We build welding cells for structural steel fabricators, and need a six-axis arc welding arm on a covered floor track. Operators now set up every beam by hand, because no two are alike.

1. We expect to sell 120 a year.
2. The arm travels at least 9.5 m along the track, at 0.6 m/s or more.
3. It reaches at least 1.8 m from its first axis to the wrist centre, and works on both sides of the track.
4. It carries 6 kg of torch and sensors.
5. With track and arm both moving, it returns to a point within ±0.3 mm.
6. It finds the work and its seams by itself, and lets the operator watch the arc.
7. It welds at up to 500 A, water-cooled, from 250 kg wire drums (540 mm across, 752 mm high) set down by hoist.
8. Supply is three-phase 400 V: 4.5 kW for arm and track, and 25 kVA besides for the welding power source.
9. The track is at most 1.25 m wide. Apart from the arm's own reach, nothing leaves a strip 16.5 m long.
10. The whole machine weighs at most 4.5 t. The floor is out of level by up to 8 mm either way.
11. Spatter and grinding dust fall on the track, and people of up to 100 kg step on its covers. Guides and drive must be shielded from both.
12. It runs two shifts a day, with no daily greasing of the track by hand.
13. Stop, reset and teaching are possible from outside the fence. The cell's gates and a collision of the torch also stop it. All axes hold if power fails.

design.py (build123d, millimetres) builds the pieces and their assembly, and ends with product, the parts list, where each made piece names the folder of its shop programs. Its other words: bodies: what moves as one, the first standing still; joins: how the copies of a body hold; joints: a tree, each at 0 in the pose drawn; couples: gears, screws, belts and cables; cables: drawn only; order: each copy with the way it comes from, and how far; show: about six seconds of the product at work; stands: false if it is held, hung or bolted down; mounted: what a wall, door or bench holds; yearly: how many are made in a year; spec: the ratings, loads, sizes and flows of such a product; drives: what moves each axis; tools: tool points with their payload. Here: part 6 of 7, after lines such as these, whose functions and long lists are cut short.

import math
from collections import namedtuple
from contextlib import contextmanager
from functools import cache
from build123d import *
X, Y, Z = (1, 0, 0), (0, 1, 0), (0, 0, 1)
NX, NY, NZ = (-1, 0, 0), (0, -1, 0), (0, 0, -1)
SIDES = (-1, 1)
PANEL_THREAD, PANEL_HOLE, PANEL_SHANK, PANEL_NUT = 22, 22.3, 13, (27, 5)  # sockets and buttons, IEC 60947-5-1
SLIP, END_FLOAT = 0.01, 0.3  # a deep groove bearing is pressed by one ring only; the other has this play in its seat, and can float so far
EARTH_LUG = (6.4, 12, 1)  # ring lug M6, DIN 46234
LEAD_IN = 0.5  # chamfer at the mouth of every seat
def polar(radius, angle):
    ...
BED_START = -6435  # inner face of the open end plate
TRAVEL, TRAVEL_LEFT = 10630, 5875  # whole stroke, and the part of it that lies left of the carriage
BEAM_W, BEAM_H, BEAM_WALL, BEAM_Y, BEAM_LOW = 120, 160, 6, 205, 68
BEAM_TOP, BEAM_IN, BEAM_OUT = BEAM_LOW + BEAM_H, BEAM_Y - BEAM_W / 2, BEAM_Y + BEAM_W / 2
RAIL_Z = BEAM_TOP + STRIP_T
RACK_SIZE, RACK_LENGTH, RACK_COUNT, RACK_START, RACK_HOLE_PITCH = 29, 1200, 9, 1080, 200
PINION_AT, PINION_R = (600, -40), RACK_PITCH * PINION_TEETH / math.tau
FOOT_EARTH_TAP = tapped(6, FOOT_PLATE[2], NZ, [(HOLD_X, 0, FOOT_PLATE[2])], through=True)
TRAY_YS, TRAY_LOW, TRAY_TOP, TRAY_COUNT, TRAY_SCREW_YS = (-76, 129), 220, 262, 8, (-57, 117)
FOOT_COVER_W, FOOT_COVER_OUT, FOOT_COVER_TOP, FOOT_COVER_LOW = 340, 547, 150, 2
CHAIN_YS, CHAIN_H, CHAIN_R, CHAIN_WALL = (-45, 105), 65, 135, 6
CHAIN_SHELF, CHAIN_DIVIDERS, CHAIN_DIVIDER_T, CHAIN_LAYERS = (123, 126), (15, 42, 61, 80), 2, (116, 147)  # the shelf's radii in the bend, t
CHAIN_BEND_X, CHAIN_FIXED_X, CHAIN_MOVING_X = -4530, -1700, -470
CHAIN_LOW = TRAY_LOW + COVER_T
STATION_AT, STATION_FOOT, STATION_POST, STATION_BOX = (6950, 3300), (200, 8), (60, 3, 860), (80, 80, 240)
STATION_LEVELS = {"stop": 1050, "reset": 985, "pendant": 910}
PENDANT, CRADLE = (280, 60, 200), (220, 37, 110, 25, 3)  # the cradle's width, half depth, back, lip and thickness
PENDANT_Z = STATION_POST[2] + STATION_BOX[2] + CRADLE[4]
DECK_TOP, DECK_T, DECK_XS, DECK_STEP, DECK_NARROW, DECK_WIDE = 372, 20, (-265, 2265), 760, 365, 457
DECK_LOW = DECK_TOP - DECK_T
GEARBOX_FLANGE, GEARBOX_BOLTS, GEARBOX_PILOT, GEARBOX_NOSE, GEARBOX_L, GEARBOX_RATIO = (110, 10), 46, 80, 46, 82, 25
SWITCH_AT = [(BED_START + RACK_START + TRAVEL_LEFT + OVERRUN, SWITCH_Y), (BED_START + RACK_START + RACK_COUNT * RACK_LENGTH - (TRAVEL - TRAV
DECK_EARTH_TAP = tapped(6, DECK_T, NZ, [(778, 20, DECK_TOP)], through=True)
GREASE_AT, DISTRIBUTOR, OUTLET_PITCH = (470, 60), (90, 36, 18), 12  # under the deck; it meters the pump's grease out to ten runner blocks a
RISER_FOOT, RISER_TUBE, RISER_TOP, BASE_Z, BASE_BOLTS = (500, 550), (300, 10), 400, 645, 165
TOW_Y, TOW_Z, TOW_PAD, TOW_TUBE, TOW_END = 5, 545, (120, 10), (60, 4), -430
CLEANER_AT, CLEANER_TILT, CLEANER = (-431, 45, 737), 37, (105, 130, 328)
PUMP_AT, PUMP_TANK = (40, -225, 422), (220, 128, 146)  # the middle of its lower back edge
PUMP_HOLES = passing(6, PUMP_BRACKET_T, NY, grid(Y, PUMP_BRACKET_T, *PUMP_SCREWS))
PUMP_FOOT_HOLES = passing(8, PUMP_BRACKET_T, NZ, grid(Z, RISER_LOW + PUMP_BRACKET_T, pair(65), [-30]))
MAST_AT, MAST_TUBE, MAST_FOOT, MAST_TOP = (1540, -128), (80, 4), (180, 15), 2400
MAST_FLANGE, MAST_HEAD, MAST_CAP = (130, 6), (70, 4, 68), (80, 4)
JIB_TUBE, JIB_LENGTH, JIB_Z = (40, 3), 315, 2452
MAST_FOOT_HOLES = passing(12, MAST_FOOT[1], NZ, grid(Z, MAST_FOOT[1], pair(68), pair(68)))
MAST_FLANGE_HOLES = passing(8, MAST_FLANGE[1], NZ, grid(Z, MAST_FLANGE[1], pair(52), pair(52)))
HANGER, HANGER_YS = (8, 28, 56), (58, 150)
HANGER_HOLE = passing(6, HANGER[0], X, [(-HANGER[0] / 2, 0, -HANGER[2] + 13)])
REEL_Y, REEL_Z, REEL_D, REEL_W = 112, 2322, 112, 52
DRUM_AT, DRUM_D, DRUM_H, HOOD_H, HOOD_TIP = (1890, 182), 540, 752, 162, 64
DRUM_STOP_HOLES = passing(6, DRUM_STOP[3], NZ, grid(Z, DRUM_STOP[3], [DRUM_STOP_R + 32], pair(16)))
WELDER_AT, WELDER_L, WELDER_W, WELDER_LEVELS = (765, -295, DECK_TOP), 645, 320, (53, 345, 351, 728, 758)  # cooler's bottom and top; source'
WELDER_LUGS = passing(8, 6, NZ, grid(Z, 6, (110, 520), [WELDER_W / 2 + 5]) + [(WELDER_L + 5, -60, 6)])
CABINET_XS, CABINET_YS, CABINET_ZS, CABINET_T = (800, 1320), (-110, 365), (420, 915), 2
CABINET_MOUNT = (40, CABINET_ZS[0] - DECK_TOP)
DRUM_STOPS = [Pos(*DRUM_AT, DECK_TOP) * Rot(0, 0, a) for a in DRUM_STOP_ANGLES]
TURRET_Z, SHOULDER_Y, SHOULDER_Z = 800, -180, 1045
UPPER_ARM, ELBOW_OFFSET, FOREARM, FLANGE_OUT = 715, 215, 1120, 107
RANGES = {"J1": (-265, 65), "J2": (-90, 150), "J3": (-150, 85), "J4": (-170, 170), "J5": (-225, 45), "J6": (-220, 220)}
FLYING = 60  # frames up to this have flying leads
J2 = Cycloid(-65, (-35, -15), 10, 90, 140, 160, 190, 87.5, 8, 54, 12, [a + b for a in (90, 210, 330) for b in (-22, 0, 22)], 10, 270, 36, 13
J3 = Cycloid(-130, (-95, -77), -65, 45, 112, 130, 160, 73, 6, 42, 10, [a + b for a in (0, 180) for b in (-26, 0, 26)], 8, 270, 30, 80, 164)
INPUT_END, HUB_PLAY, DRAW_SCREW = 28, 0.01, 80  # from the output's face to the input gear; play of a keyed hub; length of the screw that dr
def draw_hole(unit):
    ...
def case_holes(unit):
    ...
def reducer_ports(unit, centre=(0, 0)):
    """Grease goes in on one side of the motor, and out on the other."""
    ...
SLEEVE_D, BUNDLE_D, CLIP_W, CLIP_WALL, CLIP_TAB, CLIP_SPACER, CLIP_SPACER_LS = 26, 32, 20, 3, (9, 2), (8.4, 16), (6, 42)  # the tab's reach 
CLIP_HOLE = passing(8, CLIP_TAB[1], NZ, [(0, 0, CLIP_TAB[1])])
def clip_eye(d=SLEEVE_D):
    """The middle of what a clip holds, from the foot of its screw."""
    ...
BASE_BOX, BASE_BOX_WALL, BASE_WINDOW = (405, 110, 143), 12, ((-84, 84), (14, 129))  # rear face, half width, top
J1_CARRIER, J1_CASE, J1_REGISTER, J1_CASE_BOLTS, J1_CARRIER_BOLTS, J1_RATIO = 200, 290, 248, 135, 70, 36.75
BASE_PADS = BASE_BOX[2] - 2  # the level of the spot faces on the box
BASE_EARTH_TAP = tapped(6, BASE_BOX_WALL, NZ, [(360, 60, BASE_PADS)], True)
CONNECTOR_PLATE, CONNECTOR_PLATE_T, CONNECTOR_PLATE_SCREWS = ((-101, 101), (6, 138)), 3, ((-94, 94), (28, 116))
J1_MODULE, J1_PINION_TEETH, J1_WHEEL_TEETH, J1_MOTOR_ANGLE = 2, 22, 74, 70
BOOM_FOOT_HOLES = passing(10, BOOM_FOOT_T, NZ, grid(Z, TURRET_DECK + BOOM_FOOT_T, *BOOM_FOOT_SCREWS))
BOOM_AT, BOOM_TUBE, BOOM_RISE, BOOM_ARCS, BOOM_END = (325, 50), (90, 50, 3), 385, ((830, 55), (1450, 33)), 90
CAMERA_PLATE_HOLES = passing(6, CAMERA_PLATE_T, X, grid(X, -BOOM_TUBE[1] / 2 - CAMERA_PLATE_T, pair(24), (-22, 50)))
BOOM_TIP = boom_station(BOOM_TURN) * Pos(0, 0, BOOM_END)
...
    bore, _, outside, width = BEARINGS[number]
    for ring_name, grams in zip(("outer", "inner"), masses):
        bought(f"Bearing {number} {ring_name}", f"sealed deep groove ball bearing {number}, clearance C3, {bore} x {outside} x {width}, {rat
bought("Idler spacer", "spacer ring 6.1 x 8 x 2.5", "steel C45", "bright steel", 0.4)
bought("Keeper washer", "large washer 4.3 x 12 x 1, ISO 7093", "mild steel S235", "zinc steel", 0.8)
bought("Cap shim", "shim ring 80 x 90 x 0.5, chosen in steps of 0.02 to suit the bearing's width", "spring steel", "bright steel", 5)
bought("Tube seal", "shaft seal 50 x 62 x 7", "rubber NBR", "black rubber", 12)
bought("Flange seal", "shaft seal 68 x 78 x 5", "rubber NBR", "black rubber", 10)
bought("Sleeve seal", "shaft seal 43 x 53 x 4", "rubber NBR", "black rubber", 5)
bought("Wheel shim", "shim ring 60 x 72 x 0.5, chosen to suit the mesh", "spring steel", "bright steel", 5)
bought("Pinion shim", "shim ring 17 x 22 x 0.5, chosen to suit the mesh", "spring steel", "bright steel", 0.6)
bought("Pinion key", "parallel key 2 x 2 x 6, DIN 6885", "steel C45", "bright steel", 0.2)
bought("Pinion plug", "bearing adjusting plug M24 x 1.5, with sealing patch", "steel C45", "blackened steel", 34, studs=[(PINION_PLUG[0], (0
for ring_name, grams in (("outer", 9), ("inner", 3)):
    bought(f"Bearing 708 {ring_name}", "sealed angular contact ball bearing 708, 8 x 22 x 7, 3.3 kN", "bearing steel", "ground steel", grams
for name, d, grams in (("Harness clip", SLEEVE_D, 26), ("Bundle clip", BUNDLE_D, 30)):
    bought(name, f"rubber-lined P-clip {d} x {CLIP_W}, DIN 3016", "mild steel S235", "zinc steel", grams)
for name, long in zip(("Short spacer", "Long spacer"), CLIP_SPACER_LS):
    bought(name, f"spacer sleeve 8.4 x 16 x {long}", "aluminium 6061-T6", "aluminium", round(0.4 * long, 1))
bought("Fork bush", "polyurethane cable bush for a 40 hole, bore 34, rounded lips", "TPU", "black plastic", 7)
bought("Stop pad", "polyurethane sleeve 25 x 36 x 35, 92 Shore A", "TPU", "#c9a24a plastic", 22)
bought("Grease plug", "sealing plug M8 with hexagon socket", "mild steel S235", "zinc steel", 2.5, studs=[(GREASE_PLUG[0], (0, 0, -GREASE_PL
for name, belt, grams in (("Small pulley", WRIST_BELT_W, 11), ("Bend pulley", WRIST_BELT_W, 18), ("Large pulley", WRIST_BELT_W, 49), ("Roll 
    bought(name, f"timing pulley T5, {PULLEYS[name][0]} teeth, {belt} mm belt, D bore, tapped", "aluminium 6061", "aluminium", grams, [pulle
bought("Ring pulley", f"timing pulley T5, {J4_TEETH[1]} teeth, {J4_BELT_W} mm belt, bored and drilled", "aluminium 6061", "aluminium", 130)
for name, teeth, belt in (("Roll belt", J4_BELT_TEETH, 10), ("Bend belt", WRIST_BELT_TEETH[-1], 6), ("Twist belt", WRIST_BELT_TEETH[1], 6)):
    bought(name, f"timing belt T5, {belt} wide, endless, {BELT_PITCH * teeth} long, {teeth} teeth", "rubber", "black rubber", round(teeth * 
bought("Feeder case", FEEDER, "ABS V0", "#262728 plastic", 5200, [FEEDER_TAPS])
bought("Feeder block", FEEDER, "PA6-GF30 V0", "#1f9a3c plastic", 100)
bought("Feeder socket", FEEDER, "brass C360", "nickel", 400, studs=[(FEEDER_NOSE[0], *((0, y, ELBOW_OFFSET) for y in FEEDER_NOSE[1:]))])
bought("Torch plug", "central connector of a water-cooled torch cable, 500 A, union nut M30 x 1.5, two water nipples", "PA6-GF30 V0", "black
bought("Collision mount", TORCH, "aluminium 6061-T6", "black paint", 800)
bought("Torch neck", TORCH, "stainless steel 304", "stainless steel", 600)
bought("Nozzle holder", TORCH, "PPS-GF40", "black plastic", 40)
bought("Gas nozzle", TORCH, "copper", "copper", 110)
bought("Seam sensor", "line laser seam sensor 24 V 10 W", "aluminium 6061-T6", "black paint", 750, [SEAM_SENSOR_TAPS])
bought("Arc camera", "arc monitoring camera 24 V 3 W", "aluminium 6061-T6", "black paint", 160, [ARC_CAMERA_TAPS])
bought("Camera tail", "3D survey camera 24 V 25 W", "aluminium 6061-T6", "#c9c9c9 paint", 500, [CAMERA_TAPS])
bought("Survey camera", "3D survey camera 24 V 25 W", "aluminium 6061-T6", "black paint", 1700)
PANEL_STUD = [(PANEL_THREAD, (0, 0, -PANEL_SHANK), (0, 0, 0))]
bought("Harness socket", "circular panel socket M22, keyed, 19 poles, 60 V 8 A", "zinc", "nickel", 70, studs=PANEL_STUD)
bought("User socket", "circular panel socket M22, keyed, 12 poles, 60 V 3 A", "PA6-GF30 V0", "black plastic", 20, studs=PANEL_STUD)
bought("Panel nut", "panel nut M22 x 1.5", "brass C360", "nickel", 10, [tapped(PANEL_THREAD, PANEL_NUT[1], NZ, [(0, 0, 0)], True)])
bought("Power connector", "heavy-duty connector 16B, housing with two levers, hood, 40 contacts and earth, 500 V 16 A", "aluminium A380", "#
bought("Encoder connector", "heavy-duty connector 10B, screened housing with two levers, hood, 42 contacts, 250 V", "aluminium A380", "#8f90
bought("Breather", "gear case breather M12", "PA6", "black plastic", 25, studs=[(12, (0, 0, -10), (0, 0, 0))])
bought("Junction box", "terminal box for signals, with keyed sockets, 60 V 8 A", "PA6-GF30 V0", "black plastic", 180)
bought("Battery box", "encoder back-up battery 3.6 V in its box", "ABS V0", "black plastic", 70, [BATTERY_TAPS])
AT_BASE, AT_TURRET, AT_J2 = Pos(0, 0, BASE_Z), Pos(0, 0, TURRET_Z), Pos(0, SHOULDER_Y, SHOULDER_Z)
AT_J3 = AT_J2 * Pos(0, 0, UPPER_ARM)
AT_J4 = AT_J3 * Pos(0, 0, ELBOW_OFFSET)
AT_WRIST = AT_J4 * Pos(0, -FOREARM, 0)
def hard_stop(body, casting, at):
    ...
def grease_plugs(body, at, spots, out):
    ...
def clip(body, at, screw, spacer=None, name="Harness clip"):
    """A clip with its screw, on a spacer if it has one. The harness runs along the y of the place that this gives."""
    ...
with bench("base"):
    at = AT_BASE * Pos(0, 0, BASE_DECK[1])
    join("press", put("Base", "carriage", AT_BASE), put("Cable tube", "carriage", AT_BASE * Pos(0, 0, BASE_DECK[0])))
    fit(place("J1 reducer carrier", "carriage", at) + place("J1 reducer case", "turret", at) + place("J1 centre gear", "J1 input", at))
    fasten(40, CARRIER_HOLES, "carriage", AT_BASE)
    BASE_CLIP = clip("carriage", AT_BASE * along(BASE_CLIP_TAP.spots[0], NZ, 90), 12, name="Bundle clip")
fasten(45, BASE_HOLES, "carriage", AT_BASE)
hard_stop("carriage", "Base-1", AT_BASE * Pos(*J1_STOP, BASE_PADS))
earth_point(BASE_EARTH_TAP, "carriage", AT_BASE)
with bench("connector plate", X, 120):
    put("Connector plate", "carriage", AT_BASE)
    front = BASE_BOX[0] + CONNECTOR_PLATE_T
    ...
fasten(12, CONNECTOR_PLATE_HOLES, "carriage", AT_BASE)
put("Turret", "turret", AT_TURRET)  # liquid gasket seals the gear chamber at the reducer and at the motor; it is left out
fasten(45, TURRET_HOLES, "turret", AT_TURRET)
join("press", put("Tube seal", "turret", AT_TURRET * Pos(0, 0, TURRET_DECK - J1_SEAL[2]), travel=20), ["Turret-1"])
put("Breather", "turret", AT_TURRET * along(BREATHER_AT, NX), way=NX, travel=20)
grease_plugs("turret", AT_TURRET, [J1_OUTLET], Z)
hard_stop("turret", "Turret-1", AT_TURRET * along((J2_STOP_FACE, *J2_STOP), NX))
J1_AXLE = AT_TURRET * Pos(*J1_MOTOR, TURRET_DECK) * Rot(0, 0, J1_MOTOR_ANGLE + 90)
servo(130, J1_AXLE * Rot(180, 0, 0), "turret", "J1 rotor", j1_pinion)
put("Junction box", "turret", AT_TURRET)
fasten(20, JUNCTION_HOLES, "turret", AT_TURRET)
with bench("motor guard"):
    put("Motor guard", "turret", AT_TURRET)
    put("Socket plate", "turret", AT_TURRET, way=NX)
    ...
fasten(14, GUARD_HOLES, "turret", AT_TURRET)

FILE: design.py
def reducer(axis, unit, at, before, after, screw):
    def input_gear():
        put(f"{axis} input gear", f"{axis} rotor", at, way=NX, travel=70)
        fasten(DRAW_SCREW, draw_hole(unit), f"{axis} rotor", at)

    fit(place(f"{axis} reducer case", before, at) + place(f"{axis} reducer output", after, at), NX)
    fasten(screw, case_holes(unit), before, at)
    grease_plugs(before, at, reducer_ports(unit), X)
    servo(unit.frame, at * along((unit.motor, 0, 0), NX), before, f"{axis} rotor", input_gear)


def output_screws(k, unit, name):
    """The upper arm is screwed to a reducer's output through its washer plates."""
    put(name, "upper arm", *(AT_J2 * Pos(ARM_SEATS[k], 0, k * UPPER_ARM) * Rot(a, 0, 0) for a in unit.out_angles[1::3]), way=NX, travel=110)
    fasten(45, ARM_HOLES[k], "upper arm", AT_J2, lift=WASHER_PLATE_T)


reducer("J2", J2, AT_J2, "turret", "upper arm", 30)
with bench("upper arm", NX):
    arm = put("Upper arm", "upper arm", AT_J2)
    for unit, hole, z in zip((J2, J3), ARM_DOWELS, (0, UPPER_ARM)):  # each output is centred by its pilot, and clocked by this pin
        diamond_pin(unit.dowel, ARM_PIN_L, "upper arm", arm, hole.spots[0], X, (0, 0, z), AT_J2)
    put("Clip bracket", "upper arm", AT_J2, way=X, travel=30)
    fasten(14, CLIP_BRACKET_HOLE, "upper arm", AT_J2)
    WINDOW_CLIP = clip("upper arm", AT_J2 * along(CLIP_BRACKET_TAP.spots[0], Y, -90), 12)
    GROOVE_CLIP = clip("upper arm", AT_J2 * along(GROOVE_CLIP_TAP.spots[0], X), 22, "Short")
output_screws(0, J2, "Shoulder washer plate")

with bench("elbow", X):
    put("Elbow", "elbow", AT_J3)
    hard_stop("elbow", "Elbow-1", AT_J3 * along((J3.flange[1], *polar(*J3_STOP_PIN)), NX))
    reducer("J3", J3, AT_J3, "elbow", "upper arm", 30)
    ELBOW_CLIP = clip("elbow", AT_J3 * along((ELBOW_WEB, *ELBOW_WEB_TAPS.spots[0][1:]), X), 60, "Long")
output_screws(1, J3, "Elbow washer plate")

fit(place("J4 reducer housing", "elbow", AT_J4) + place("J4 reducer output", "forearm", AT_J4) + place("J4 wave generator", "J4 input", AT_J4), NY)
fasten(20, J4_HOLES, "elbow", AT_J4)
ring_pulley = AT_J4 * along((0, J4_BELT_Y - J4_PULLEY_L / 2, 0), Y)
put("Ring pulley", "J4 input", ring_pulley, way=Y, travel=60)
fasten(16, J4_PULLEY_HOLES, "J4 input", ring_pulley)
put("Roll belt", "elbow", AT_J3 * along((0, J4_BELT_Y, J4_MOTOR_Z), NY, 90), in_place="wound")
with bench("J4 motor", Y, 60):
    put("Roll motor plate", "elbow", AT_J3)
    J4_AXLE = AT_J3 * along((0, ELBOW_REAR + J4_PLATE_T, J4_MOTOR_Z), NY, -90)
    servo(60, J4_AXLE, "elbow", "J4 rotor", screw=12)
    pulley("Roll pulley", "J4 rotor", J4_AXLE * Pos(0, 0, ELBOW_REAR + J4_PLATE_T - J4_BELT_Y - J4_PULLEY_L / 2), NY)
fasten(16, J4_PLATE_HOLES, "elbow", AT_J3)
roll_flange = AT_J4 * along((0, J4_OUTPUT, 0), NY)
with bench("roll flange", NY, 300):
    flange = put("Roll flange", "forearm", roll_flange, way=NY)
    locating_pins(*ROLL_DOWEL, "forearm", flange, FOREARM_PINS.spots, NY, AT_WRIST)
    join("press", put("Cable liner", "forearm", roll_flange * Pos(0, 0, ROLL_FLANGE_T + ROLL_FLANGE_HUB[1]), way=Y, travel=30), flange)
fasten(20, ROLL_FLANGE_HOLES, "forearm", roll_flange)
cable_guide = AT_J4 * along((0, ELBOW_REAR + J4_PLATE_T, 0), Y)
put("Cable guide", "elbow", cable_guide, way=Y, travel=140)
fasten(10, GUIDE_HOLES, "elbow", cable_guide, head="Button")
with bench("elbow cover", Z, 220):
    put("Elbow cover", "elbow", AT_J3)
    panel_mount("User socket", "elbow", ELBOW_COVER_WALL, AT_J3 * along((-ELBOW_COVER_W / 2, *ELBOW_SOCKET_AT), NX))
for holes in ELBOW_COVER_HOLES:
    fasten(8, holes, "elbow", AT_J3, head="Button")
put("Forearm", "forearm", AT_WRIST, way=NY)
fasten(25, FOREARM_HOLES._replace(way=Y, spots=[(x, y - FOREARM_FLANGE_T, z) for x, y, z in FOREARM_HOLES.spots]), "forearm", AT_WRIST)
join("glue", put("Fork bush", "forearm", AT_WRIST * along((0, FORK_ROOT, FORK_HOLE_Z), NY), way=NY, travel=20), ["Forearm-1"])


def on_x(x, at=(0, 0), way=X, spin=0):
    return AT_WRIST * along((x, *at), way, spin)


# Each cheek gear is turned so that a tooth of one stands in a gap of the next
SHAFT_SPIN, TO_PINION = CHEEK_HEADING - IDLER_LEAN, CHEEK_HEADING + IDLER_LEAN
PINION_SPIN = TO_PINION + 180 + (SHAFT_SPIN + 180 - TO_PINION) * -IDLER_TEETH / CHEEK_TEETH
with bench("wrist", path=[[FORK_GAP - SHAFT_END - 0.5, 0, 0], [0, -200, 0]]):
    wrist = put("Wrist body", "wrist", AT_WRIST)
    join("press", put("Sleeve seal", "wrist", AT_WRIST * Pos(0, 0, SLEEVE_SEAL_TOP - SLEEVE_SEAL[2]), way=NZ, travel=60), wrist)
    put("Pinion shim", "wrist", on_x(PINION_END, J6_PINION), way=NX, travel=110)
    axle = on_x(0, J6_PINION, spin=PINION_SPIN)
    with bench("hypoid pinion", NX, 125):
        pinion = put("Hypoid pinion", "J6 pinion", axle)
        for side in SIDES:
            out = (side, 0, 0)
            join("press", bearing("708", on_x(side * PINION_SPAN, J6_PINION, out), "wrist", "J6 pinion", out)[1:], pinion)
        join("press", put("Pinion key", "J6 pinion", axle * Pos(PINION_KEY_AT), way=tuple(axle.x_axis.direction), travel=5), pinion)
    put("Pinion plug", "wrist", on_x(PLUG_FACE, J6_PINION, NX), way=NX, travel=20)
    gear = put("Cheek gear", "J6 pinion", axle, way=X, travel=20)
    join("press", gear, pinion)
    join("glue", gear, pinion)  # retaining compound keeps it on its seat
    with bench("spindle", NZ, 80):
        put("Tool flange", "flange", AT_WRIST)
        join("press", dowels(4, 12, "flange", [(x, y, z + 4) for x, y, z in TOOL_FLANGE_CUTS[1].spots], NZ, AT_WRIST), ["Tool flange-1"])
        at = AT_WRIST * Pos(0, 0, DRUM_UNDER)
        fit(place("Roller bearing outer", "wrist", at) + place("Roller bearing inner", "flange", at), Z, 40)
        put("Wheel shim", "flange", AT_WRIST * Pos(0, 0, J6_WHEEL_Z), travel=10)
        put("Hypoid wheel", "flange", AT_WRIST, travel=40)
        fasten(12, J6_WHEEL_HOLES, "flange", AT_WRIST)
    put("Cap shim", "wrist", AT_WRIST * Pos(0, 0, CAP_FLOOR), way=NZ, travel=30)
    cap = put("Bearing cap", "wrist", AT_WRIST, way=NZ, travel=30)
    fasten(10, CAP_HOLES, "wrist", AT_WRIST)
    join("press", put("Flange seal", "wrist", AT_WRIST * Pos(0, 0, DRUM_UNDER - CAP_T + LEAD_IN), way=NZ, travel=30), cap)
    grease_plugs("wrist", AT_WRIST, [WRIST_PORT], Z)
    put("Idler spacer", "wrist", on_x(CHEEK_FLOOR, IDLER), way=X, travel=20)
    with bench("idler", X, 30):
        idler = put("Cheek idler", "J6 idler", on_x(0, IDLER, spin=SHAFT_SPIN + 180 + 180 / IDLER_TEETH))
        outer, inner = bearing("686", on_x(IDLER_SEAT, IDLER), "J6 idler", "wrist", NX)
        join("press", [outer], idler)
        join("glue", [outer], idler)  # retaining compound keeps it on the ring; a tighter seat would pinch so small a bearing
    join("press", put("Idler pin", "wrist", on_x(0, IDLER), way=X, travel=25), wrist)
    with bench("cross shaft", X, 30):
        shaft = put("Cross shaft", "J6 shaft", on_x(0, spin=SHAFT_SPIN))
        join("press", bearing("686", on_x(CHEEK_FLOOR - BEARINGS["686"][3]), "wrist", "J6 shaft", NX)[1:], shaft)
        join("press", bearing("688", on_x(CROSS_SHOULDER), "wrist", "J6 shaft", X)[1:], shaft)
    locating_pins(3, 8, "wrist", wrist, [(CHEEK_FACE, *at) for at in CHEEK_DOWELS], X, AT_WRIST)
    put("Cheek cover", "wrist", AT_WRIST, way=X, travel=50)
    fasten(8, CHEEK_COVER_CUTS[2], "wrist", AT_WRIST, head="Countersunk")
join("press", bearing("6805", on_x(TRUNNION[2] + END_FLOAT), "forearm", "wrist", X)[:1], ["Forearm-1"])
put("Keeper washer", "forearm", *(AT_WRIST * along(p, X) for p in KEEPER_TAPS.spots), way=X, travel=30)
fasten(8, KEEPER_TAPS, "forearm", AT_WRIST, head="Button", lift=KEEPER_WASHER[2])
fit(place("J5 reducer housing", "forearm", AT_WRIST) + place("J5 reducer output", "wrist", AT_WRIST) + place("J5 wave generator", "J5 input", AT_WRIST), NX, 90)
fasten(12, J5_HOLES, "forearm", AT_WRIST)
# These six are tightened with a short-arm key, between the cheeks
fasten(16, WRIST_HOLES._replace(way=NX, spots=[(CHEEK_GAP[0], y, z) for _, y, z in WRIST_HOLES.spots]), "wrist", AT_WRIST)
put("Wrist guide", "wrist", AT_WRIST, way=NY, travel=120)
fasten(12, HORN_HOLES, "wrist", AT_WRIST, head="Button")
pulley("Bend pulley", "J5 input", on_x(-SHAFT_END), NX)  # its flange lies outside, the motor's inside
pulley("Large pulley", "J6 shaft", on_x(WRIST_PULLEY_X, spin=SHAFT_SPIN), X)

for side, axis, wheel, belt, name in ((-1, "J5", "Bend pulley", "Bend belt", "Near side cover"), (1, "J6", "Small pulley", "Twist belt", "Far side cover")):
    out, (y, z) = (side, 0, 0), WRIST_MOTORS[side]
    plate, axle = on_x(side * FORK_SIDE, (y, z), out), on_x(side * FORK_SIDE, (y, z), out, -90)
    with bench(f"{axis} motor", out, 140):
        put("Wrist motor plate", "forearm", plate)
        servo(40, axle, "forearm", f"{axis} rotor", screw=10)
        pulley(wheel, f"{axis} rotor", axle * Pos(0, 0, WRIST_PULLEY_X - FORK_SIDE), out)
    fasten(10, WRIST_PLATE_HOLES, "forearm", plate, head="Button")
    put(belt, "forearm", on_x(side * (WRIST_PULLEY_X + WRIST_PULLEY_L / 2), (y, z), spin=180 + math.degrees(math.atan2(z, y))), in_place="wound")
    put(name, "forearm", AT_WRIST, way=out, travel=60)
    fasten(25, side_cover_holes(side), "forearm", AT_WRIST)

put("Feeder plate", "elbow", AT_J3)
fasten(25, FEEDER_PLATE_HOLES, "elbow", AT_J3)
fit([c for part in ("case", "block", "socket") for c in place(f"Feeder {part}", "elbow", AT_J3)])
fasten(20, FEEDER_HOLES, "elbow", AT_J3)
put("Torch plug", "elbow", AT_J3, path=[[0, -15, 0], [0, 0, 150]])

put("Torch insulator", "flange", AT_WRIST, way=NZ)
fasten(14, INSULATOR_HOLES, "flange", AT_WRIST)
put("Insulating disc", "flange", AT_WRIST * Pos(0, 0, INSULATOR_UNDER), way=NZ, travel=20)
with bench("torch adapter", NZ):
    adapter = put("Torch adapter", "flange", AT_WRIST)
    join("press", dowels(*TORCH_DOWEL, "flange", [(*ADAPTER_PIN, INSULATOR_UNDER - TORCH_DOWEL[1] / 2)], Z, AT_WRIST), adapter)
    diamond_pin(*TORCH_DOWEL, "flange", adapter, (*MOUNT_PIN, ADAPTER_UNDER), NZ, (0, 0, 0), AT_WRIST)
fasten(50, ADAPTER_HOLES, "flange", AT_WRIST)
fit(place("Collision mount", "flange", AT_WRIST) + place("Torch neck", "flange", AT_WRIST) + place("Nozzle holder", "flange", AT_WRIST * NECK_END) + place("Gas nozzle", "flange", AT_WRIST * NECK_END), NZ)
fasten(12, MOUNT_HOLES, "flange", AT_WRIST, path=[[0, 0, -125]])
put("Sensor post", "flange", AT_WRIST, way=NY)
fasten(30, SENSOR_POST_HOLES, "flange", AT_WRIST)
put("Camera arm", "flange", AT_WRIST, way=NX)
put("Arc camera", "flange", AT_WRIST, way=X)
fasten(16, CAMERA_ARM_HOLES, "flange", AT_WRIST)
put("Sensor plate", "flange", AT_WRIST, way=X)
put("Seam sensor", "flange", AT_WRIST, way=NX)
fasten(16, SENSOR_PLATE_HOLES, "flange", AT_WRIST)

with bench("boom", X):
    join("weld", put("Boom foot", "turret", AT_TURRET), put("Camera boom", "turret", AT_TURRET))
fasten(35, BOOM_FOOT_HOLES, "turret", AT_TURRET)
AT_CAMERA = AT_TURRET * BOOM_TIP
put("Camera plate", "turret", AT_CAMERA, way=NX)
fasten(16, CAMERA_PLATE_HOLES._replace(spots=CAMERA_PLATE_HOLES.spots[::2]), "turret", AT_CAMERA, head="Button")
put("Nut M6", "turret", *(AT_TURRET * along(Vector(p) + (BOOM_TUBE[2], 0, 0), X) for p in BOOM_HOLES.spots), path=[[12, 0, 0], list(AT_CAMERA.z_axis.direction * 60)])
fit(place("Camera tail", "turret", AT_CAMERA) + place("Survey camera", "turret", AT_CAMERA))
fasten(16, CAMERA_PLATE_HOLES._replace(spots=CAMERA_PLATE_HOLES.spots[1::2]), "turret", AT_CAMERA, head="Button")


# Equipment on the deck
pump_bracket = Pos(*PUMP_AT[:2], 0)
put("Pump bracket", "carriage", pump_bracket, way=NY)
fasten(16, PUMP_FOOT_HOLES, "carriage", pump_bracket)
fit(place("Pump tank", "carriage", Pos(PUMP_AT)) + place("Pump head", "carriage", Pos(PUMP_AT)), NY)
fasten(12, PUMP_HOLES, "carriage", pump_bracket, head="Bolt")

mast = Pos(*MAST_AT, 0)
flanges = [mast * Pos(0, 0, MAST_TOP + k * MAST_FLANGE[1]) for k in range(2)]
with bench("mast"):
    foot = put("Mast foot", "carriage", mast * Pos(0, 0, DECK_TOP))
    join("weld", put("Mast", "carriage", mast * Pos(0, 0, DECK_TOP + MAST_FOOT[1])), foot + put("Mast flange", "carriage", flanges[0]))
fasten(35, MAST_FOOT_HOLES, "carriage", mast * Pos(0, 0, DECK_TOP))
hangers = [Pos(MAST_AT[0], y, JIB_Z - JIB_TUBE[0] / 2) for y in HANGER_YS]
with bench("jib"):
    flange = put("Mast flange", "carriage", flanges[1])
    head = put("Mast head", "carriage", flanges[1] * Pos(0, 0, MAST_FLANGE[1]))
    jib = put("Jib", "carriage", along((MAST_AT[0], MAST_AT[1] + MAST_HEAD[0] / 2, JIB_Z), Y), way=Y)
    join("weld", flange + jib + put("Mast cap", "carriage", flanges[1] * Pos(0, 0, MAST_FLANGE[1] + MAST_HEAD[2])), head)
    join("weld", put("Hanger", "carriage", *hangers, way=NZ), jib)
fasten(22, MAST_FLANGE_HOLES, "carriage", flanges[1])
put("Nut M8", "carriage", *(flanges[0] * along((x, y, 0), NZ) for x, y, _ in MAST_FLANGE_HOLES.spots), way=NZ, travel=20)
put("Balancer", "carriage", Pos(MAST_AT[0], REEL_Y, REEL_Z), way=X)
fasten(18, HANGER_HOLE, "carriage", *hangers)

put("Drum stop", "carriage", *DRUM_STOPS)
fasten(16, DRUM_STOP_HOLES, "carriage", *DRUM_STOPS)
fit(place("Wire drum", "carriage", Pos(*DRUM_AT, DECK_TOP)) + place("Drum hood", "carriage", Pos(*DRUM_AT, DECK_TOP + DRUM_H)), Z, 200)
join("rests", ["Wire drum-1"], ["Deck-1"])


# Power source and controller
fit([c for name in ("Cooler case", "Cooler front", "Source case", "Source front", "Source grille") for c in place(name, "carriage", Pos(WELDER_AT))] + place("Source panel", "carriage", Pos(WELDER_AT) * WELDER_PANEL))
fasten(20, WELDER_LUGS, "carriage", Pos(WELDER_AT))

made(SHEET, "#e3e4e4 paint", "Cabinet hood", "Cabinet side", "Cabinet pan", "Door frame", "Cabinet door")
made(STEEL, "#e3e4e4 paint", "Mounting plate")
made("FR4", "green", "Brake board")
for name, sold_as, grams, finish in (
    ("Servo drive", "servo drive 3 x 400 V, 8.4 A rated, 25 A peak, EtherCAT, safe torque off", 1900, "#2c2d2f plastic"),
    ("Motion computer", "robot motion computer 24 V 30 W, 16 inputs and 16 outputs of 2 A", 900, "aluminium"),
    ("Power supply", "power supply 400 V to 24 V, 480 W, four fused outputs", 1200, "aluminium"),
    ("Safety relay", "two-channel safety relay 24 V, PL e, 10 input pairs and reset, 8 safe contacts of 6 A, delayed ones among them", 380, "yellow plastic"),
    ("Contactor", "contactor 3 x 400 V 25 A, 24 V coil, with mirror contact", 450, "grey plastic"),
    ("Branch breaker", "circuit breaker 3 x 400 V 6 A", 330, "grey plastic"),
    ("Track battery", "encoder back-up battery 3.6 V in its holder", 50, "black plastic"),
    ("Mains filter", "mains filter 3 x 400 V 25 A with circuit breaker", 900, "zinc steel"),
    ("Braking resistor", "braking resistor 50 ohm 200 W with thermal cut-out", 400, "aluminium"),
    ("Earth bar", "earth bar, 8 ways of 16 mm2", 90, "zinc steel"),
):
    bought(name, sold_as, "PC-ABS V0" if "plastic" in finish else "aluminium 6063-T6", finish, grams)
bought("Cabinet mount", "rubber mount 40 x 48, two studs M8", "rubber", "black rubber", 110, studs=[(8, (0, 0, -18), (0, 0, 0)), (8, (0, 0, CABINET_MOUNT[1]), (0, 0, CABINET_MOUNT[1] + 14))])
bought("Entry frame", "split cable entry frame with strain relief", "PA6-GF30 V0", "black plastic", 260, [ENTRY_TAPS])
bought("Handle", "chest handle, 92 between holes", "zinc", "#b9babb paint", 150, [HANDLE_TAPS])
bought("Pendant socket", "teach pendant socket with flap", "zinc", "#c6c7c8 paint", 120, [PENDANT_TAPS])
bought("Fan", "fan 120 x 38, 24 V 8 W, with finger guard", "PBT-GF30 V0", "black plastic", 280, [FAN_TAPS])
bought("Stop button", "one-piece emergency stop button 22 mm, 2 NC, 24 V 3 A", "PA6", "red plastic", 60, studs=PANEL_STUD)
bought("Main switch", "main switch 3 x 400 V 25 A, lockable", "PA6", "red plastic", 190, [MAIN_SWITCH_TAPS])
bought("Release button", "shrouded push button 22 mm, 2 NO, 24 V 3 A", "PA6", "black plastic", 40, studs=PANEL_STUD)
bought("Axis selector", "rotary switch 22 mm, 7 ways and off, 24 V 1 A", "PA6", "black plastic", 45, studs=PANEL_STUD)
bought("Filter grille", "louvred filter grille 150 x 150 with mat, IP54", "ABS V0", "#c6c7c8 plastic", 160)
bought("Door gasket", "self-adhesive EPDM foam gasket 12 x 5", "foam", "black rubber", 20)
HINGE, LATCH = "screw-on enclosure hinge 50, stops at 120 degrees, 200 N", "quarter-turn latch M22, square 8, IP65"
bought("Hinge body", HINGE, "zinc", "black paint", 110)
bought("Hinge leaf", HINGE, "zinc", "black paint", 80, [HINGE_TAPS])
bought("Latch housing", LATCH, "zinc", "chrome", 40, studs=[(PANEL_THREAD, (0, 0, -LATCH_L), (0, 0, 0))])
bought("Latch insert", LATCH, "zinc", "chrome", 18, [LATCH_TAP])
bought("Latch tongue", "cam for a quarter-turn latch, square 8", "mild steel S235", "zinc steel", 30)
PIECES["Clinch nut"], PIECES["Standoff"] = {"bought": "CLINCH M5"}, {"bought": "STANDOFF M3x10"}


def loom_clip(body, hole, screw, spacer=False):
    """A clip behind a sheet of the cabinet, on a screw from outside. Gives the middle of its eye."""
    at = along(hole.spots[0], hole.way) * Pos(0, 0, CABINET_T)
    fasten(screw, hole, body, HERE, head="Button")
    if spacer:
        put("Long spacer", body, at, way=hole.way, travel=screw)
        at = at * Pos(0, 0, CLIP_SPACER_LS[1])
    put("Bundle clip", body, at, way=hole.way, travel=20)
    put("Nut M8", body, at * Pos(CLIP_HOLE.spots[0]), way=hole.way, travel=20)
    return (at * Pos(clip_eye(BUNDLE_D))).position


put("Cabinet mount", "carriage", *(Pos(x, y, DECK_TOP) for x, y, _ in CABINET_FOOT_HOLES.spots), travel=30)
AT_BOARD = along((BOARD_AT[0], PANEL_Y + STANDOFF[1], BOARD_AT[1]), Y)

with bench("cabinet"):
    pan = put("Cabinet pan", "carriage", HERE)
    side = put("Cabinet side", "carriage", HERE, way=X)
    hood = put("Cabinet hood", "carriage", HERE)
    with bench("mounting plate", NY, 10):
        panel = put("Mounting plate", "carriage", HERE)
        join("press", put("Standoff", "carriage", *(along((x, PANEL_Y, z), Y) for x, z in PANEL_STANDOFFS), way=NY, travel=14), panel)
    join("weld", pan + panel, hood + side)
    join("weld", side, hood)
    join("weld", put("Door frame", "carriage", HERE, way=Y), pan + side + hood)
    join("press", put("Clinch nut", "carriage", *(along((x - CABINET_T, y, z), NX) for x, y, z in CLINCH_HOLES.spots), way=NX, travel=8), side)
    put("Entry frame", "carriage", HERE, path=[[0, 0, 40], [0, 400, 0]])
    fasten(10, ENTRY_HOLES, "carriage", HERE, head="Button")
    put("Handle", "carriage", HERE, way=NX)
    put("Pendant socket", "carriage", HERE, way=NX)
    fasten(10, HANDLE_HOLES, "carriage", HERE, path=[[40, 0, 0], [0, 480, 0]])
    fasten(8, PENDANT_HOLES, "carriage", HERE, path=[[40, 0, 0], [0, 480, 0]])
put("Nut M8", "carriage", *(Pos(p) for p in CABINET_FOOT_HOLES.spots), travel=16)
put("Brake board", "carriage", AT_BOARD, way=Y, travel=500)
fasten(6, BOARD_HOLES, "carriage", AT_BOARD)
for name, (_, copies) in MODULES.items():
    places = [Pos(x, PANEL_FRONT, z) for x, z in copies]
    put(name, "carriage", *places, way=Y, travel=500)
    fasten(6, module_holes(name), "carriage", *places)
put("Fan", "carriage", HERE, path=[[-40, 0, 0], [0, 400, 0]])
fan_grille, door_grille = along((CABINET_XS[1], *FAN_AT), X), along((DOOR_GRILLE_AT[0], DOOR_FRONT, DOOR_GRILLE_AT[1]), Y)
put("Filter grille", "carriage", fan_grille, way=X, travel=30)
fasten(16, GRILLE_HOLES, "carriage", fan_grille)
SIDE_CLIP = loom_clip("carriage", SIDE_CLIP_HOLE, 55, spacer=True)
HINGES, AT_LATCH = [Pos(*HINGE_AXIS, z) for z in HINGE_ZS], along((LATCH_AT[0], DOOR_FRONT, LATCH_AT[1]), Y, 180)
with bench("door", path=[[10, 0, 0], [0, 400, 0]]):
    door = put("Cabinet door", "door", HERE)
    join("glue", put("Door gasket", "door", HERE, way=NY, travel=20), door)
    for name, (x, z) in DOOR_BUTTONS.items():
        panel_mount(name, "door", CABINET_T, along((x, DOOR_FRONT, z), Y))
    put("Main switch", "door", HERE, way=NY, travel=40)
    fasten(10, MAIN_SWITCH_HOLES, "door", HERE, head="Button")
    put("Filter grille", "door", door_grille, way=Y, travel=30)
    fasten(12, GRILLE_HOLES, "door", door_grille)
    put("Nut M4", "door", *(along((x, DOOR_BACK, z), NY) for x, _, z in DOOR_GRILLE_HOLES.spots), way=NY, travel=20)
    AT_DOOR_EARTH = along(DOOR_EARTH_HOLE.spots[0], NY) * Pos(0, 0, CABINET_T)
    fasten(12, DOOR_EARTH_HOLE, "door", HERE, head="Button")
    put("Earth lug", "door", AT_DOOR_EARTH, way=NY, travel=20)
    put("Nut M6", "door", AT_DOOR_EARTH * Pos(0, 0, EARTH_LUG[2]), way=NY, travel=20)
    DOOR_CLIP = loom_clip("door", DOOR_CLIP_HOLE, 14)
    fit(place("Latch housing", "door", AT_LATCH) + place("Latch insert", "latch", AT_LATCH), Y, 40)
    put("Panel nut", "door", AT_LATCH * Pos(0, 0, -CABINET_T), way=NY, travel=30)
    put("Latch tongue", "latch", AT_LATCH, way=NY, travel=20)
    fasten(8, LATCH_SCREW, "latch", AT_LATCH, head="Bolt")
    for at in HINGES:
        fit(place("Hinge body", "carriage", at) + place("Hinge leaf", "door", at), X, 80)
    fasten(8, DOOR_HOLES, "door", HERE, head="Button")
fasten(10, HINGE_HOLES, "carriage", *HINGES, head="Button")


# ---------------------------------------------------------------- axes and drives
JOINTS, COUPLES, DRIVES = [], [], []


def hinge(name, on, at, axis, span=None, moves=None, **words):
    JOINTS.append({"name": name, "type": "hinge", "on": on, "moves": moves or name, "at": list(at.position), "axis": list(axis), **({"range": list(span)} if span else {}), **words})


def geared(follows, drive, ratio, first, second, **words):
    COUPLES.append({"follows": follows, "drive": drive, "ratio": ratio, "between": [first, second], **words})


def belted(follows, drive, belt):
    wheel = lambda body: next(c for c in reversed(BODIES[body]) if "pulley" in c)
    COUPLES.append({"follows": follows, "drive": drive, "between": [wheel(follows), wheel(drive)], "belt": f"{belt}-1"})


JOINTS.append({"name": "track", "type": "slide", "on": "bed", "moves": "carriage", "at": [0, -BEAM_Y, RAIL_Z], "axis": list(X), "range": [-TRAVEL_LEFT, TRAVEL - TRAVEL_LEFT]})
hinge("J1", "carriage", AT_TURRET, Z, RANGES["J1"], "turret")  # 165 degrees each way; the mast stands in the 30 degrees that are left
hinge("J2", "turret", AT_J2, X, RANGES["J2"], "upper arm")
hinge("J3", "upper arm", AT_J3, X, RANGES["J3"], "elbow")
hinge("J4", "elbow", AT_J4, Y, RANGES["J4"], "forearm")
hinge("J5", "forearm", AT_WRIST, X, RANGES["J5"], "wrist")  # 135 degrees each way from the forearm's line
hinge("J6", "wrist", AT_WRIST, Z, RANGES["J6"], "flange")
for name, on, at, axis in (
    ("pinion", "carriage", TRACK_MOTOR, Z), ("track rotor", "carriage", TRACK_MOTOR, Z), ("J1 input", "turret", AT_TURRET, Z), ("J1 rotor", "turret", J1_AXLE, Z),
    ("J2 rotor", "turret", AT_J2, X), ("J3 rotor", "elbow", AT_J3, X), ("J4 input", "elbow", AT_J4, Y), ("J4 rotor", "elbow", J4_AXLE, Y),
    ("J5 input", "forearm", AT_WRIST, X), ("J5 rotor", "forearm", MOTORS["J5 rotor"][1], X),
    ("J6 pinion", "wrist", on_x(0, J6_PINION), X), ("J6 idler", "wrist", on_x(0, IDLER), X), ("J6 shaft", "wrist", AT_WRIST, X), ("J6 rotor", "forearm", MOTORS["J6 rotor"][1], X),
):
    hinge(name, on, at, axis)
hinge("door", "carriage", HINGES[0], NZ, (0, DOOR_SWING), after={"latch": 90}, holds_by="hand")
hinge("latch", "door", AT_LATCH, Y, (0, 90), holds_by=["Latch tongue-1", "Door frame-1"])
geared("pinion", "track", -math.degrees(1 / PINION_R), "Pinion-1", f"Rack-{(PINION_AT[0] - BED_START - RACK_START) // RACK_LENGTH + 1}", unit=True)
geared("track rotor", "pinion", GEARBOX_RATIO, "Gearbox input-1", "Gearbox output-1", unit=True)
geared("J1 input", "J1", J1_RATIO, "J1 centre gear-1", "J1 reducer carrier-1", unit=True)
geared("J1 rotor", "J1 input", -J1_WHEEL_TEETH / J1_PINION_TEETH, "J1 pinion-1", "J1 centre gear-1")
geared("J2 rotor", "J2", J2.ratio, "J2 input gear-1", "J2 reducer output-1", unit=True)
geared("J3 rotor", "J3", -J3.ratio, "J3 input gear-1", "J3 reducer output-1", unit=True)
geared("J4 input", "J4", -J4_RATIO, "J4 wave generator-1", "J4 reducer output-1", unit=True)
belted("J4 rotor", "J4 input", "Roll belt")
geared("J5 input", "J5", -J5_RATIO, "J5 wave generator-1", "J5 reducer output-1", unit=True)
belted("J5 rotor", "J5 input", "Bend belt")
geared("J6 pinion", "J6", J6_RATIO, "Hypoid pinion-1", "Hypoid wheel-1", unit=True)
geared("J6 idler", "J6 pinion", -CHEEK_TEETH / IDLER_TEETH, "Cheek idler-1", "Cheek gear-1")
geared("J6 shaft", "J6 idler", -IDLER_TEETH / CHEEK_TEETH, "Cross shaft-1", "Cheek idler-1")
belted("J6 rotor", "J6 shaft", "Twist belt")
# Rated: the motor's torque through its gearing. Peak: three times that, or less where the reducer bears less.
for joint, rated, peak, speed in (("track", 2300, 5000, 667), ("J1", 790, 2300, 170), ("J2", 1000, 2500, 170), ("J3", 410, 1030, 180), ("J4", 76, 216, 360), ("J5", 22, 54, 360), ("J6", 14, 18, 550)):
    DRIVES.append({"joint": joint, "by": list(MOTORS[f"{joint} rotor"][2:]), "rated": rated, "peak": peak, "speed": speed, "brake": True, **({"with": "J5"} if joint == "J6" else {})})


# ---------------------------------------------------------------- cables and hoses
CABLES = []


def cable(d, *stations, finish="black rubber", bend=4, share=0.49):
    """A cable through corners, each on the body last named, where it bends at so many diameters, within this share of each run."""
    corners = []
    for station in stations:
        if isinstance(station, str):
            body = station
        else:
            corners.append((body, Vector(station)))
    runs = [b - a for (_, a), (_, b) in zip(corners, corners[1:])]
    way = [(*corners[0], runs[0])]
    for (body, corner), before, after in zip(corners[1:], runs, runs[1:]):
        lead = min(max(bend * d * math.tan(math.radians(before.get_angle(after)) / 2), 1), share * before.length, share * after.length)
        way += [(body, corner - before.normalized() * lead, before), (body, corner + after.normalized() * lead, after)]
    way.append((*corners[-1], runs[-1]))
    CABLES.append({"d": d, "finish": finish, "through": [[body, [round(v, 1) for v in p], [round(v, 3) for v in run.normalized()]] for body, p, run in way]})


def plug(motor, which, lead):
    """The last two corners of a lead to a motor."""
    frame, at = MOTORS[f"{motor} rotor"][:2]
    out = Vector(Y if frame > FLYING else NZ)
    return [(at * Pos(servo_plug(frame, which)) * Pos(out * run)).position for run in (lead, 0)]


def terminal(name, up=0, copy=0, lead=30):
    """The first two corners of a lead from a unit in the cabinet."""
    (_, _, deep), copies = MODULES[name]
    return [(copies[copy][0], PANEL_FRONT + deep - 3 + out, copies[copy][1] + up) for out in (0, lead)]


def on_door(x, z, deep):
    """The last two corners of a lead to a switch in the door."""
    return [(x, DOOR_BACK - deep - 85, z - 30), (x, DOOR_BACK - deep, z)]


def door_lead(name, start, end, **words):
    """A lead of the door's loom: down through the clip on the cabinet's side, round the loop, and up through the clip on the door."""
    d, (u, v) = DOOR_LEADS[name]
    near, far, low = SIDE_CLIP + (u, v, 0), DOOR_CLIP + (-u, v, 0), (0, 0, -LOOM_DROP - u)
    cable(d, *start, near + (0, -120, 90), near + (0, 0, 90), near + low, "door", far + low, far + (0, 0, 70), *end, bend=(LOOM_R + u) / d, **words)


def board_plug(number, lead=30):
    return [(AT_BOARD * Pos(*BOARD_PLUGS[number], BOARD[2] + out)).position for out in (0, lead)]


def through_chain(y, layer, lane):
    """From under the tray, through the chain in its inner (0) or outer (1) layer, and along a lane on the riser's far side."""
    r, middle, x, z = CHAIN_LAYERS[layer], CHAIN_LOW + CHAIN_H / 2 + CHAIN_R, CHAIN_FIXED_X + 120 + 30 * layer, 440 + 24 * layer
    bend = [polar(r / math.cos(math.pi / 12), a) for a in range(255, 90, -30)]  # goes with the carriage, as the chain does
    return ["bed", (x, y, BEAM_LOW), (x, y, middle - r), (CHAIN_FIXED_X + 10, y, middle - r), "carriage", *((CHAIN_BEND_X + u, y, middle + v) for u, v in bend), (TOW_END + 70, y, middle + r), (-260, lane, z), (290, lane, z)]


def from_station(side, level, way):
    """From the stop station down its post, over the floor and along the bed's far side to the start of a way through the chain."""
    (x, y), (rise_x, rise_y, _), beside, off = STATION_AT, way[1], FOOT_COVER_OUT + 50, 5 * side
    floor = [(x + off, y - 200), (2700 + off, beside - off), (rise_x - 60 + off, beside - off), (rise_x - 60 + off, BEAM_OUT), (rise_x, rise_y)]
    return ["bed", (x + off, y, level), (x + off, y, 30), (x + off, y - 120, 30), *((*at, 5) for at in floor), *way[2:]]


def out_of_cabinet(x, y, lane):
    """Down through the cabinet's floor, and along the deck's far side."""
    return [(x + 60, y, 500), (x, y, DECK_TOP + 12), (x - 130, lane, DECK_TOP + 12)]


def to_base(y, z, lane, x, out):
    """From the deck's far side up to a plug on the base's connector plate."""
    return [(x, lane, DECK_TOP + 14), (x, lane, 640), (x, y, BASE_Z + z), (BASE_BOX[0] + CONNECTOR_PLATE_T + out, y, BASE_Z + z)]


def to_welder(x, z):
    return [(x, 10, z), (x, WELDER_AT[1] + WELDER_W / 2, z)]


def to_cleaner(y, z):
    return [(cleaner * Pos(CLEANER[0] / 2 + out, y, z)).position for out in (50, 0)]


def through_base(y, z, u, v):
    """From behind the connector plate, through the clip under the base's deck and up the tube of J1."""
    clipped = [BASE_CLIP.position + (x, v, u) for x in (100, -25)]
    return [(BASE_BOX[0] - PANEL_SHANK + CONNECTOR_PLATE_T, y, BASE_Z + z), (340, y, BASE_Z + z), *clipped, (u, v, BASE_Z + 16 + u), (u, v, TURRET_Z), "turret"]

def out_of_box(y, z, u, v):
    """From the junction box into the sleeve."""
    end = into_sleeve(u, v)[-1]
    return ["turret", (BOX_IN, y, TURRET_Z + z), (end.X, end.Y, TURRET_Z + z), end]


def into_sleeve(u, v):
    return [TURRET_CLIP.position + (0.7 * u, 0.7 * v, z) for z in (-45, -CLIP_W)]


def out_of_sleeve(u, v):
    return ["elbow", *(ELBOW_CLIP.position + (0.7 * u, 0.7 * v, z) for z in (CLIP_W, 75))]


def into_elbow(u, v):
    """From the sleeve's end to the slot in the elbow's cover."""
    (x, z), y = ELBOW_HARNESS_AT, ELBOW_COVER_REAR
    return [*out_of_sleeve(u, v), *(AT_J3.position + (x + 0.7 * u, y + out, z + 0.7 * v) for out in (45, -15))]


def through_forearm(x, z):
    """Through the guide and the liner of J4."""
    y, level = SHOULDER_Y + ELBOW_REAR, SHOULDER_Z + UPPER_ARM + ELBOW_OFFSET
    return [(x, y + 55, level + z), (x, y - 40, level + z), "forearm", (x, y - 160, level + z)]


def through_wrist(x, out=0):
    """Out of the forearm's root, in a bow between the prongs and down the hollow flange. The bow's 425 let J5 go its whole way with no bend under three diameters of the torch cable."""
    at, r, rise, start = AT_WRIST.position, 125, 30, FORK_ROOT - FORK_BUSH[3]
    knee = start - r * math.tan(math.radians(rise / 2))
    bow = [polar((r + out) / math.cos(math.radians(rise / 2)), a) for a in range(90 - rise // 2, 180, rise)]
    level = FORK_HOLE_Z + out + (knee - r - bow[0][0]) * math.tan(math.radians(rise)) - bow[0][1]
    bow = [at + (x, r + u, level + v) for u, v in bow]
    return [*(at + (x, y, FORK_HOLE_Z + out) for y in (FORK_ROOT + 170, knee)), *bow[:3], "wrist", bow[3], "flange", at + (x, -out, ADAPTER_OUTLET.spots[0][2] - 6)]


# Rails: 3 x 400 V 25 A from the site, by the chain, main switch, breaker and filter, on 4 mm2 to the two contactors and the drives, and by the 6 A breaker to the 24 V supply;
#   3 x 400 V 50 A from the site's own breaker and isolator, by four single cores of 16 mm2 in the chain, to the power source; 42 V from the power source, by its control cable, to the feeder's motor and gas valve;
#   24 V 20 A from the supply, which has 315 W to give: brakes 87, the drives' logic 70, computer 30, cleaner 30, cameras and seam sensor 38, pump 20, coils and relay 17, pendant 15, fan 8.
# Motors: seven drives of 8.4 A (25 A peak). Drive 1 feeds the track's motor (3.5 A) by its own leads; drives 2 to 7 feed J1 and J2 (7.5 A, 1.5 mm2), J3 (3.5 A), J4 (1.6 A),
#   J5 and J6 (0.6 A) by the power harness and 31 contacts of the power connector. From there each motor has its own lead.
# Brakes: 24 V, 0.3 to 0.9 A each, from the brake board's seven channels, by two cores of each power lead. While the release button is held, it feeds the board
#   past the safety relay and opens the one brake that the selector names, with the drives dead. Each coil is clamped at 28 V, so that it closes fast.
# Encoders: each to its drive, by the encoder harness and its connector. The battery box keeps the arm's counts, the track battery the track's.
#   Zeros are found again by the notches and J5's pin hole, the track's by the edge of an overtravel switch.
# Welding: from the power source by the hose pack, the feeder and the torch cable to the wire; from the work by two return leads of 50 mm2, through the chain.
# Water: from the cooler's flow coupling by the hose pack, the feeder and a tail into the torch cable's plug, down to the neck, and back by the other tail and hose to the return coupling.
# Earth: from the mains lead to the earth bar, and from there to the door, the deck and the arm's base; the bed has the site's.
# Stop: eight of the safety relay's ten input pairs take the station's button and the cell's gates (each by its line in the chain), the cabinet's button, the pendant's button and enabling switch,
#   the two overtravel switches, and the collision mount (by its lead and the signal harness). The pendant plugs in at the station, or for service at the cabinet; the sockets lie in series, and the idle one is bridged.
#   A tripped mount is passed only in teach mode, with the enabling switch held, to back the torch off. Of the relay's eight contacts,
#   two open the power source's safety stop, which ends arc and wire; two take the drives' torque off; two drop the contactors, which lie in series and are watched; two cut the brake board.
# Seam sensor, arc camera, survey camera and user sockets: 24 V from the supply and data from the motion computer, by the signal harness. Pump, cleaner and pendant: the computer's outputs.
# No line in the chain bends tighter than 9.8 diameters: the three thickest lie in the outer layer, each between dividers.
DOOR_LEADS = {  # diameter and lane in the loom's clips
    "mains in": (14, (7.5, 0)), "mains out": (14, (-7.5, 0)), "switch earth": (4, (6, -11)), "door earth": (4, (-6, -11)),
    "stop": (5, (0, -9.5)), "release in": (5, (6, 11.5)), "release out": (5, (-6, 11.5)), "selector": (6, (0, 9.5)),
}
door_lead("mains in", [*through_chain(51.5, 1, 184), (860, 184, DECK_TOP + 12), (1060, 118, DECK_TOP + 12), (1160, 118, 470)], on_door(*MAIN_SWITCH_AT, MAIN_SWITCH[1]))
for k in range(4):  # the power source's three phases and earth
    cable(10, *through_chain(-30 + 12 * k, 0, 165 + 11 * k), (760, 218 + 11 * k, DECK_TOP + 8), (1350, 218 + 11 * k, DECK_TOP + 8), *to_welder(1350, 840 + 14 * k), bend=10)
cable(10, *through_chain(28, 0, 210), (760, 262, DECK_TOP + 8), (1370, 262, DECK_TOP + 8), *to_welder(1370, 800), bend=10)  # shielding gas
for k in range(2):  # return leads, from the work
    cable(15, *through_chain(70.5 + 19 * k, 1, 204 + 18 * k), (760, 335 + 17 * k, DECK_TOP + 10), (1390, 335 + 17 * k, DECK_TOP + 10), *to_welder(1390, 910 + 22 * k), bend=10)
cable(8, *through_chain(90, 0, 0)[:-2], (-345, 125, 540), (-335, 70, 640), (-320, -10, 790), *to_cleaner(-10, 50))  # air
cable(6, *through_chain(48, 0, 222), (860, 130, DECK_TOP + 30), (1030, 108, DECK_TOP + 30), (1090, 108, 500), *terminal("Safety relay", -5, lead=60)[::-1])  # the cell's gates
cable(6, *through_chain(55, 0, 230), (860, 138, DECK_TOP + 30), (915, 118, DECK_TOP + 30), (935, 118, 500), *terminal("Motion computer", -8, lead=120)[::-1])  # network
for side, d, y, lane, up in ((1, 6, 66, 238, -42), (-1, 8, 74, 247, 45)):  # the station's stop and reset buttons; its pendant socket
    cable(d, *from_station(side, STATION_POST[2], through_chain(y, 0, lane)), (860, lane - 90, DECK_TOP + 36), (1075 - 6 * side, 120, DECK_TOP + 30), (1085 - 6 * side, 120, 500), *terminal("Safety relay", up, lead=80)[::-1])
cable(5, "carriage", *terminal("Safety relay", 45, lead=40), *terminal("Motion computer", 22, lead=95)[::-1])  # the data and 24 V of that socket
cable(8, "bed", *((STATION_AT[0] + x, STATION_AT[1] + y, z) for x, y, z in (
    (PENDANT[0] / 2, 0, PENDANT_Z + 60), (200, 0, PENDANT_Z + 60), (200, 130, STATION_LEVELS["pendant"]), (0, 130, STATION_LEVELS["pendant"]), (0, STATION_BOX[1] / 2 + 24, STATION_LEVELS["pendant"]))))  # the pendant's; the rest of its 10 m is left out

EARTH = "green plastic"
lug = lambda at, spot=(0, 0, 0): [(at * Pos(spot) * Pos(-out, 0, up)).position for out, up in ((40, 8), (EARTH_LUG[1] / 2, 2))]
cable(5, "bed", (CHAIN_FIXED_X + 160, 20, BEAM_LOW), *((AT_BED_EARTH.position.X + x, y, (BEAM_LOW + TRAY_LOW) / 2) for x, y in ((-120, 20), (-50, 10), (25, 10))), *lug(AT_BED_EARTH, FOOT_EARTH_TAP.spots[0]), finish=EARTH)
door_lead("switch earth", ["carriage", *terminal("Earth bar", 18, lead=60)], on_door(MAIN_SWITCH_AT[0] - 15, MAIN_SWITCH_AT[1] - 20, MAIN_SWITCH[1]), finish=EARTH)
door_lead("door earth", ["carriage", *terminal("Earth bar", 9, lead=80)], lug(AT_DOOR_EARTH), finish=EARTH)
cable(5, "carriage", *terminal("Earth bar", -9, lead=60), (1130, 80, 470), (1110, 80, DECK_TOP + 22), (778, 60, DECK_TOP + 22), *lug(Pos(DECK_EARTH_TAP.spots[0]) * Rot(0, 0, -90)), finish=EARTH)
cable(5, "carriage", *terminal("Earth bar", -18, lead=70), (1145, 88, 470), (1125, 88, DECK_TOP + 30), (780, 140, DECK_TOP + 30), (480, 145, 470), (450, 60, BASE_Z + BASE_PADS + 10),
      *lug(AT_BASE * Pos(BASE_EARTH_TAP.spots[0]) * Rot(0, 0, 180)), finish=EARTH)

DRIVE_COUNT = len(MODULES["Servo drive"][1])
door_lead("mains out", ["carriage", *terminal("Mains filter", 25, lead=120)], on_door(MAIN_SWITCH_AT[0] + 15, MAIN_SWITCH_AT[1] - 15, MAIN_SWITCH[1]))
cable(12, "carriage", *terminal("Mains filter", -25, lead=70), *terminal("Contactor", -22, 1, 50)[::-1])
cable(12, "carriage", *terminal("Contactor", 22, 1, 50), *terminal("Contactor", -22, 0, 50)[::-1])
cable(12, "carriage", *terminal("Contactor", 22, 0, 140), *terminal("Servo drive", 66, 3, 60)[::-1])
cable(12, "carriage", *terminal("Mains filter", 0, lead=90), *terminal("Branch breaker", 15, lead=90)[::-1])
cable(8, "carriage", *terminal("Branch breaker", -15, lead=130), *terminal("Power supply", 25, lead=75)[::-1])
for k in range(DRIVE_COUNT - 1):  # from drive to drive: mains of 4 mm2, DC link, EtherCAT, and safe torque off with the logic's 24 V
    for d, up in ((12, 54), (9, 30), (6, 12), (6, -6)):
        cable(d, "carriage", *terminal("Servo drive", up, k, 3 * d), *terminal("Servo drive", up - d, k + 1, 3 * d)[::-1])
cable(8, "carriage", *terminal("Servo drive", 30, 6, 50), *terminal("Braking resistor", 60, lead=195)[::-1])
cable(6, "carriage", *terminal("Motion computer", 30, lead=150), *terminal("Servo drive", 4, 0, 40)[::-1])
cable(6, "carriage", *terminal("Safety relay", 38, lead=100), *terminal("Servo drive", -14, 0, 45)[::-1])
cable(5, "carriage", *terminal("Power supply", 32, lead=95), *terminal("Servo drive", -22, 0, 50)[::-1])
cable(4, "carriage", *terminal("Track battery", 0, lead=200), *terminal("Servo drive", -32, 0, 60)[::-1])
cable(5, "carriage", *terminal("Power supply", 0), *terminal("Motion computer", 0, lead=95)[::-1])
cable(5, "carriage", *terminal("Power supply", -15), *terminal("Safety relay", -15, lead=40)[::-1])
cable(5, "carriage", *terminal("Power supply", 40, lead=110), (1220, 140, FAN_AT[1] - 80), (CABINET_XS[1] - 20, 140, FAN_AT[1] - 90), (CABINET_XS[1] - 20, 140, FAN_AT[1] - FAN[0] / 2))
for k in range(2):  # each contactor's coil and mirror contact
    cable(5, "carriage", *terminal("Safety relay", 6 * k, lead=30 + 20 * k), *terminal("Contactor", 0, k, 55 + 20 * k)[::-1])
door_lead("stop", ["carriage", *terminal("Safety relay", 32, lead=150)], on_door(*DOOR_BUTTONS["Stop button"], 40))
cable(5, "carriage", *terminal("Safety relay", -35), *board_plug(1, 135)[::-1])
cable(6, "carriage", *terminal("Safety relay", -25, lead=70), (1135, 108, 520), (1175, 108, DECK_TOP + 12), (1328, 108, DECK_TOP + 8), *to_welder(1328, 700))  # the power source's safety stop
cable(5, "carriage", *terminal("Motion computer", -30), *board_plug(2, 80)[::-1])
for source in (terminal("Motion computer", 15, lead=90), terminal("Safety relay", 27, lead=35)):  # the pendant's data; its stop button and enabling switch
    cable(6, "carriage", *source, (822, 70, 690), (816, PENDANT_AT[0], PENDANT_AT[1] - 30), (CABINET_XS[0], *PENDANT_AT))
RELEASE, SELECTOR = DOOR_BUTTONS["Release button"], DOOR_BUTTONS["Axis selector"]
door_lead("release in", ["carriage", *terminal("Power supply", -30, lead=100)], on_door(*RELEASE, 40))
door_lead("release out", ["carriage", *board_plug(1, 220)], on_door(RELEASE[0], RELEASE[1] - 6, 40))
cable(4, "door", *((x, DOOR_BACK - deep, z + 5) for (x, z), deep in ((RELEASE, 40), (RELEASE, 65), (SELECTOR, 65), (SELECTOR, 40))))
door_lead("selector", ["carriage", *board_plug(2, 230)], on_door(*SELECTOR, 40))
for k in range(DRIVE_COUNT):  # each brake's cores join its motor's lead at the drive
    cable(4, "carriage", *board_plug(3 + k, 195), *terminal("Servo drive", -45, k, 35)[::-1])

for which, d, x in ((0, 11, 930), (1, 7, 955)):
    cable(d, "carriage", *terminal("Servo drive", -65 + 10 * which, 0, 60), *out_of_cabinet(x, 72 + 14 * which, 150 - 9 * which)[:2], (780, 100, DECK_TOP + 12), (775, 100, 500), *plug("track", which, 80))
for k, (x, y) in enumerate(SWITCH_AT):
    cable(5, "carriage", (x, y, DECK_LOW), (x, y, DECK_TOP + 30), (x, 145, DECK_TOP + 20), (790, 145 + 7 * k, DECK_TOP + 5), (1000, 70 + 7 * k, DECK_TOP + 8), (1065, 70 + 7 * k, 500), *terminal("Safety relay", 12 + 7 * k, lead=40)[::-1])
cable(6, "carriage", *terminal("Motion computer", -22, lead=140), *out_of_cabinet(960, 120, 204), (300, 204, DECK_TOP + 12), (280, -190, DECK_TOP + 10), (280, -260, 640), (PUMP_AT[0] + 25, -260, 640))
cable(8, "carriage", *terminal("Motion computer", -38, lead=150), *out_of_cabinet(980, 120, 280), (330, 285, DECK_TOP + 12), (-230, 260, 470), (-330, 110, 800), *to_cleaner(30, 80))
cable(8, "carriage", *terminal("Motion computer", 38, lead=160), (1120, 100, 520), (1160, 100, DECK_TOP + 12), (1337, 100, DECK_TOP + 8), *to_welder(1337, 760))  # fieldbus

# Grease: from the pump to the distributor, and from there to the pinion's felt, and round the covers' lips to each runner block
UNDER_DECK, GREASE = DECK_LOW - DISTRIBUTOR[2] / 2, "white plastic"
cable(6, "carriage", (PUMP_AT[0] + 25, -245, 610), (300, -245, 610), (300, -190, DECK_TOP + 6), (330, 145, DECK_TOP + 4), (GREASE_AT[0], 145, DECK_TOP + 4), (*GREASE_AT, DECK_TOP + 45), (*GREASE_AT, DECK_LOW))
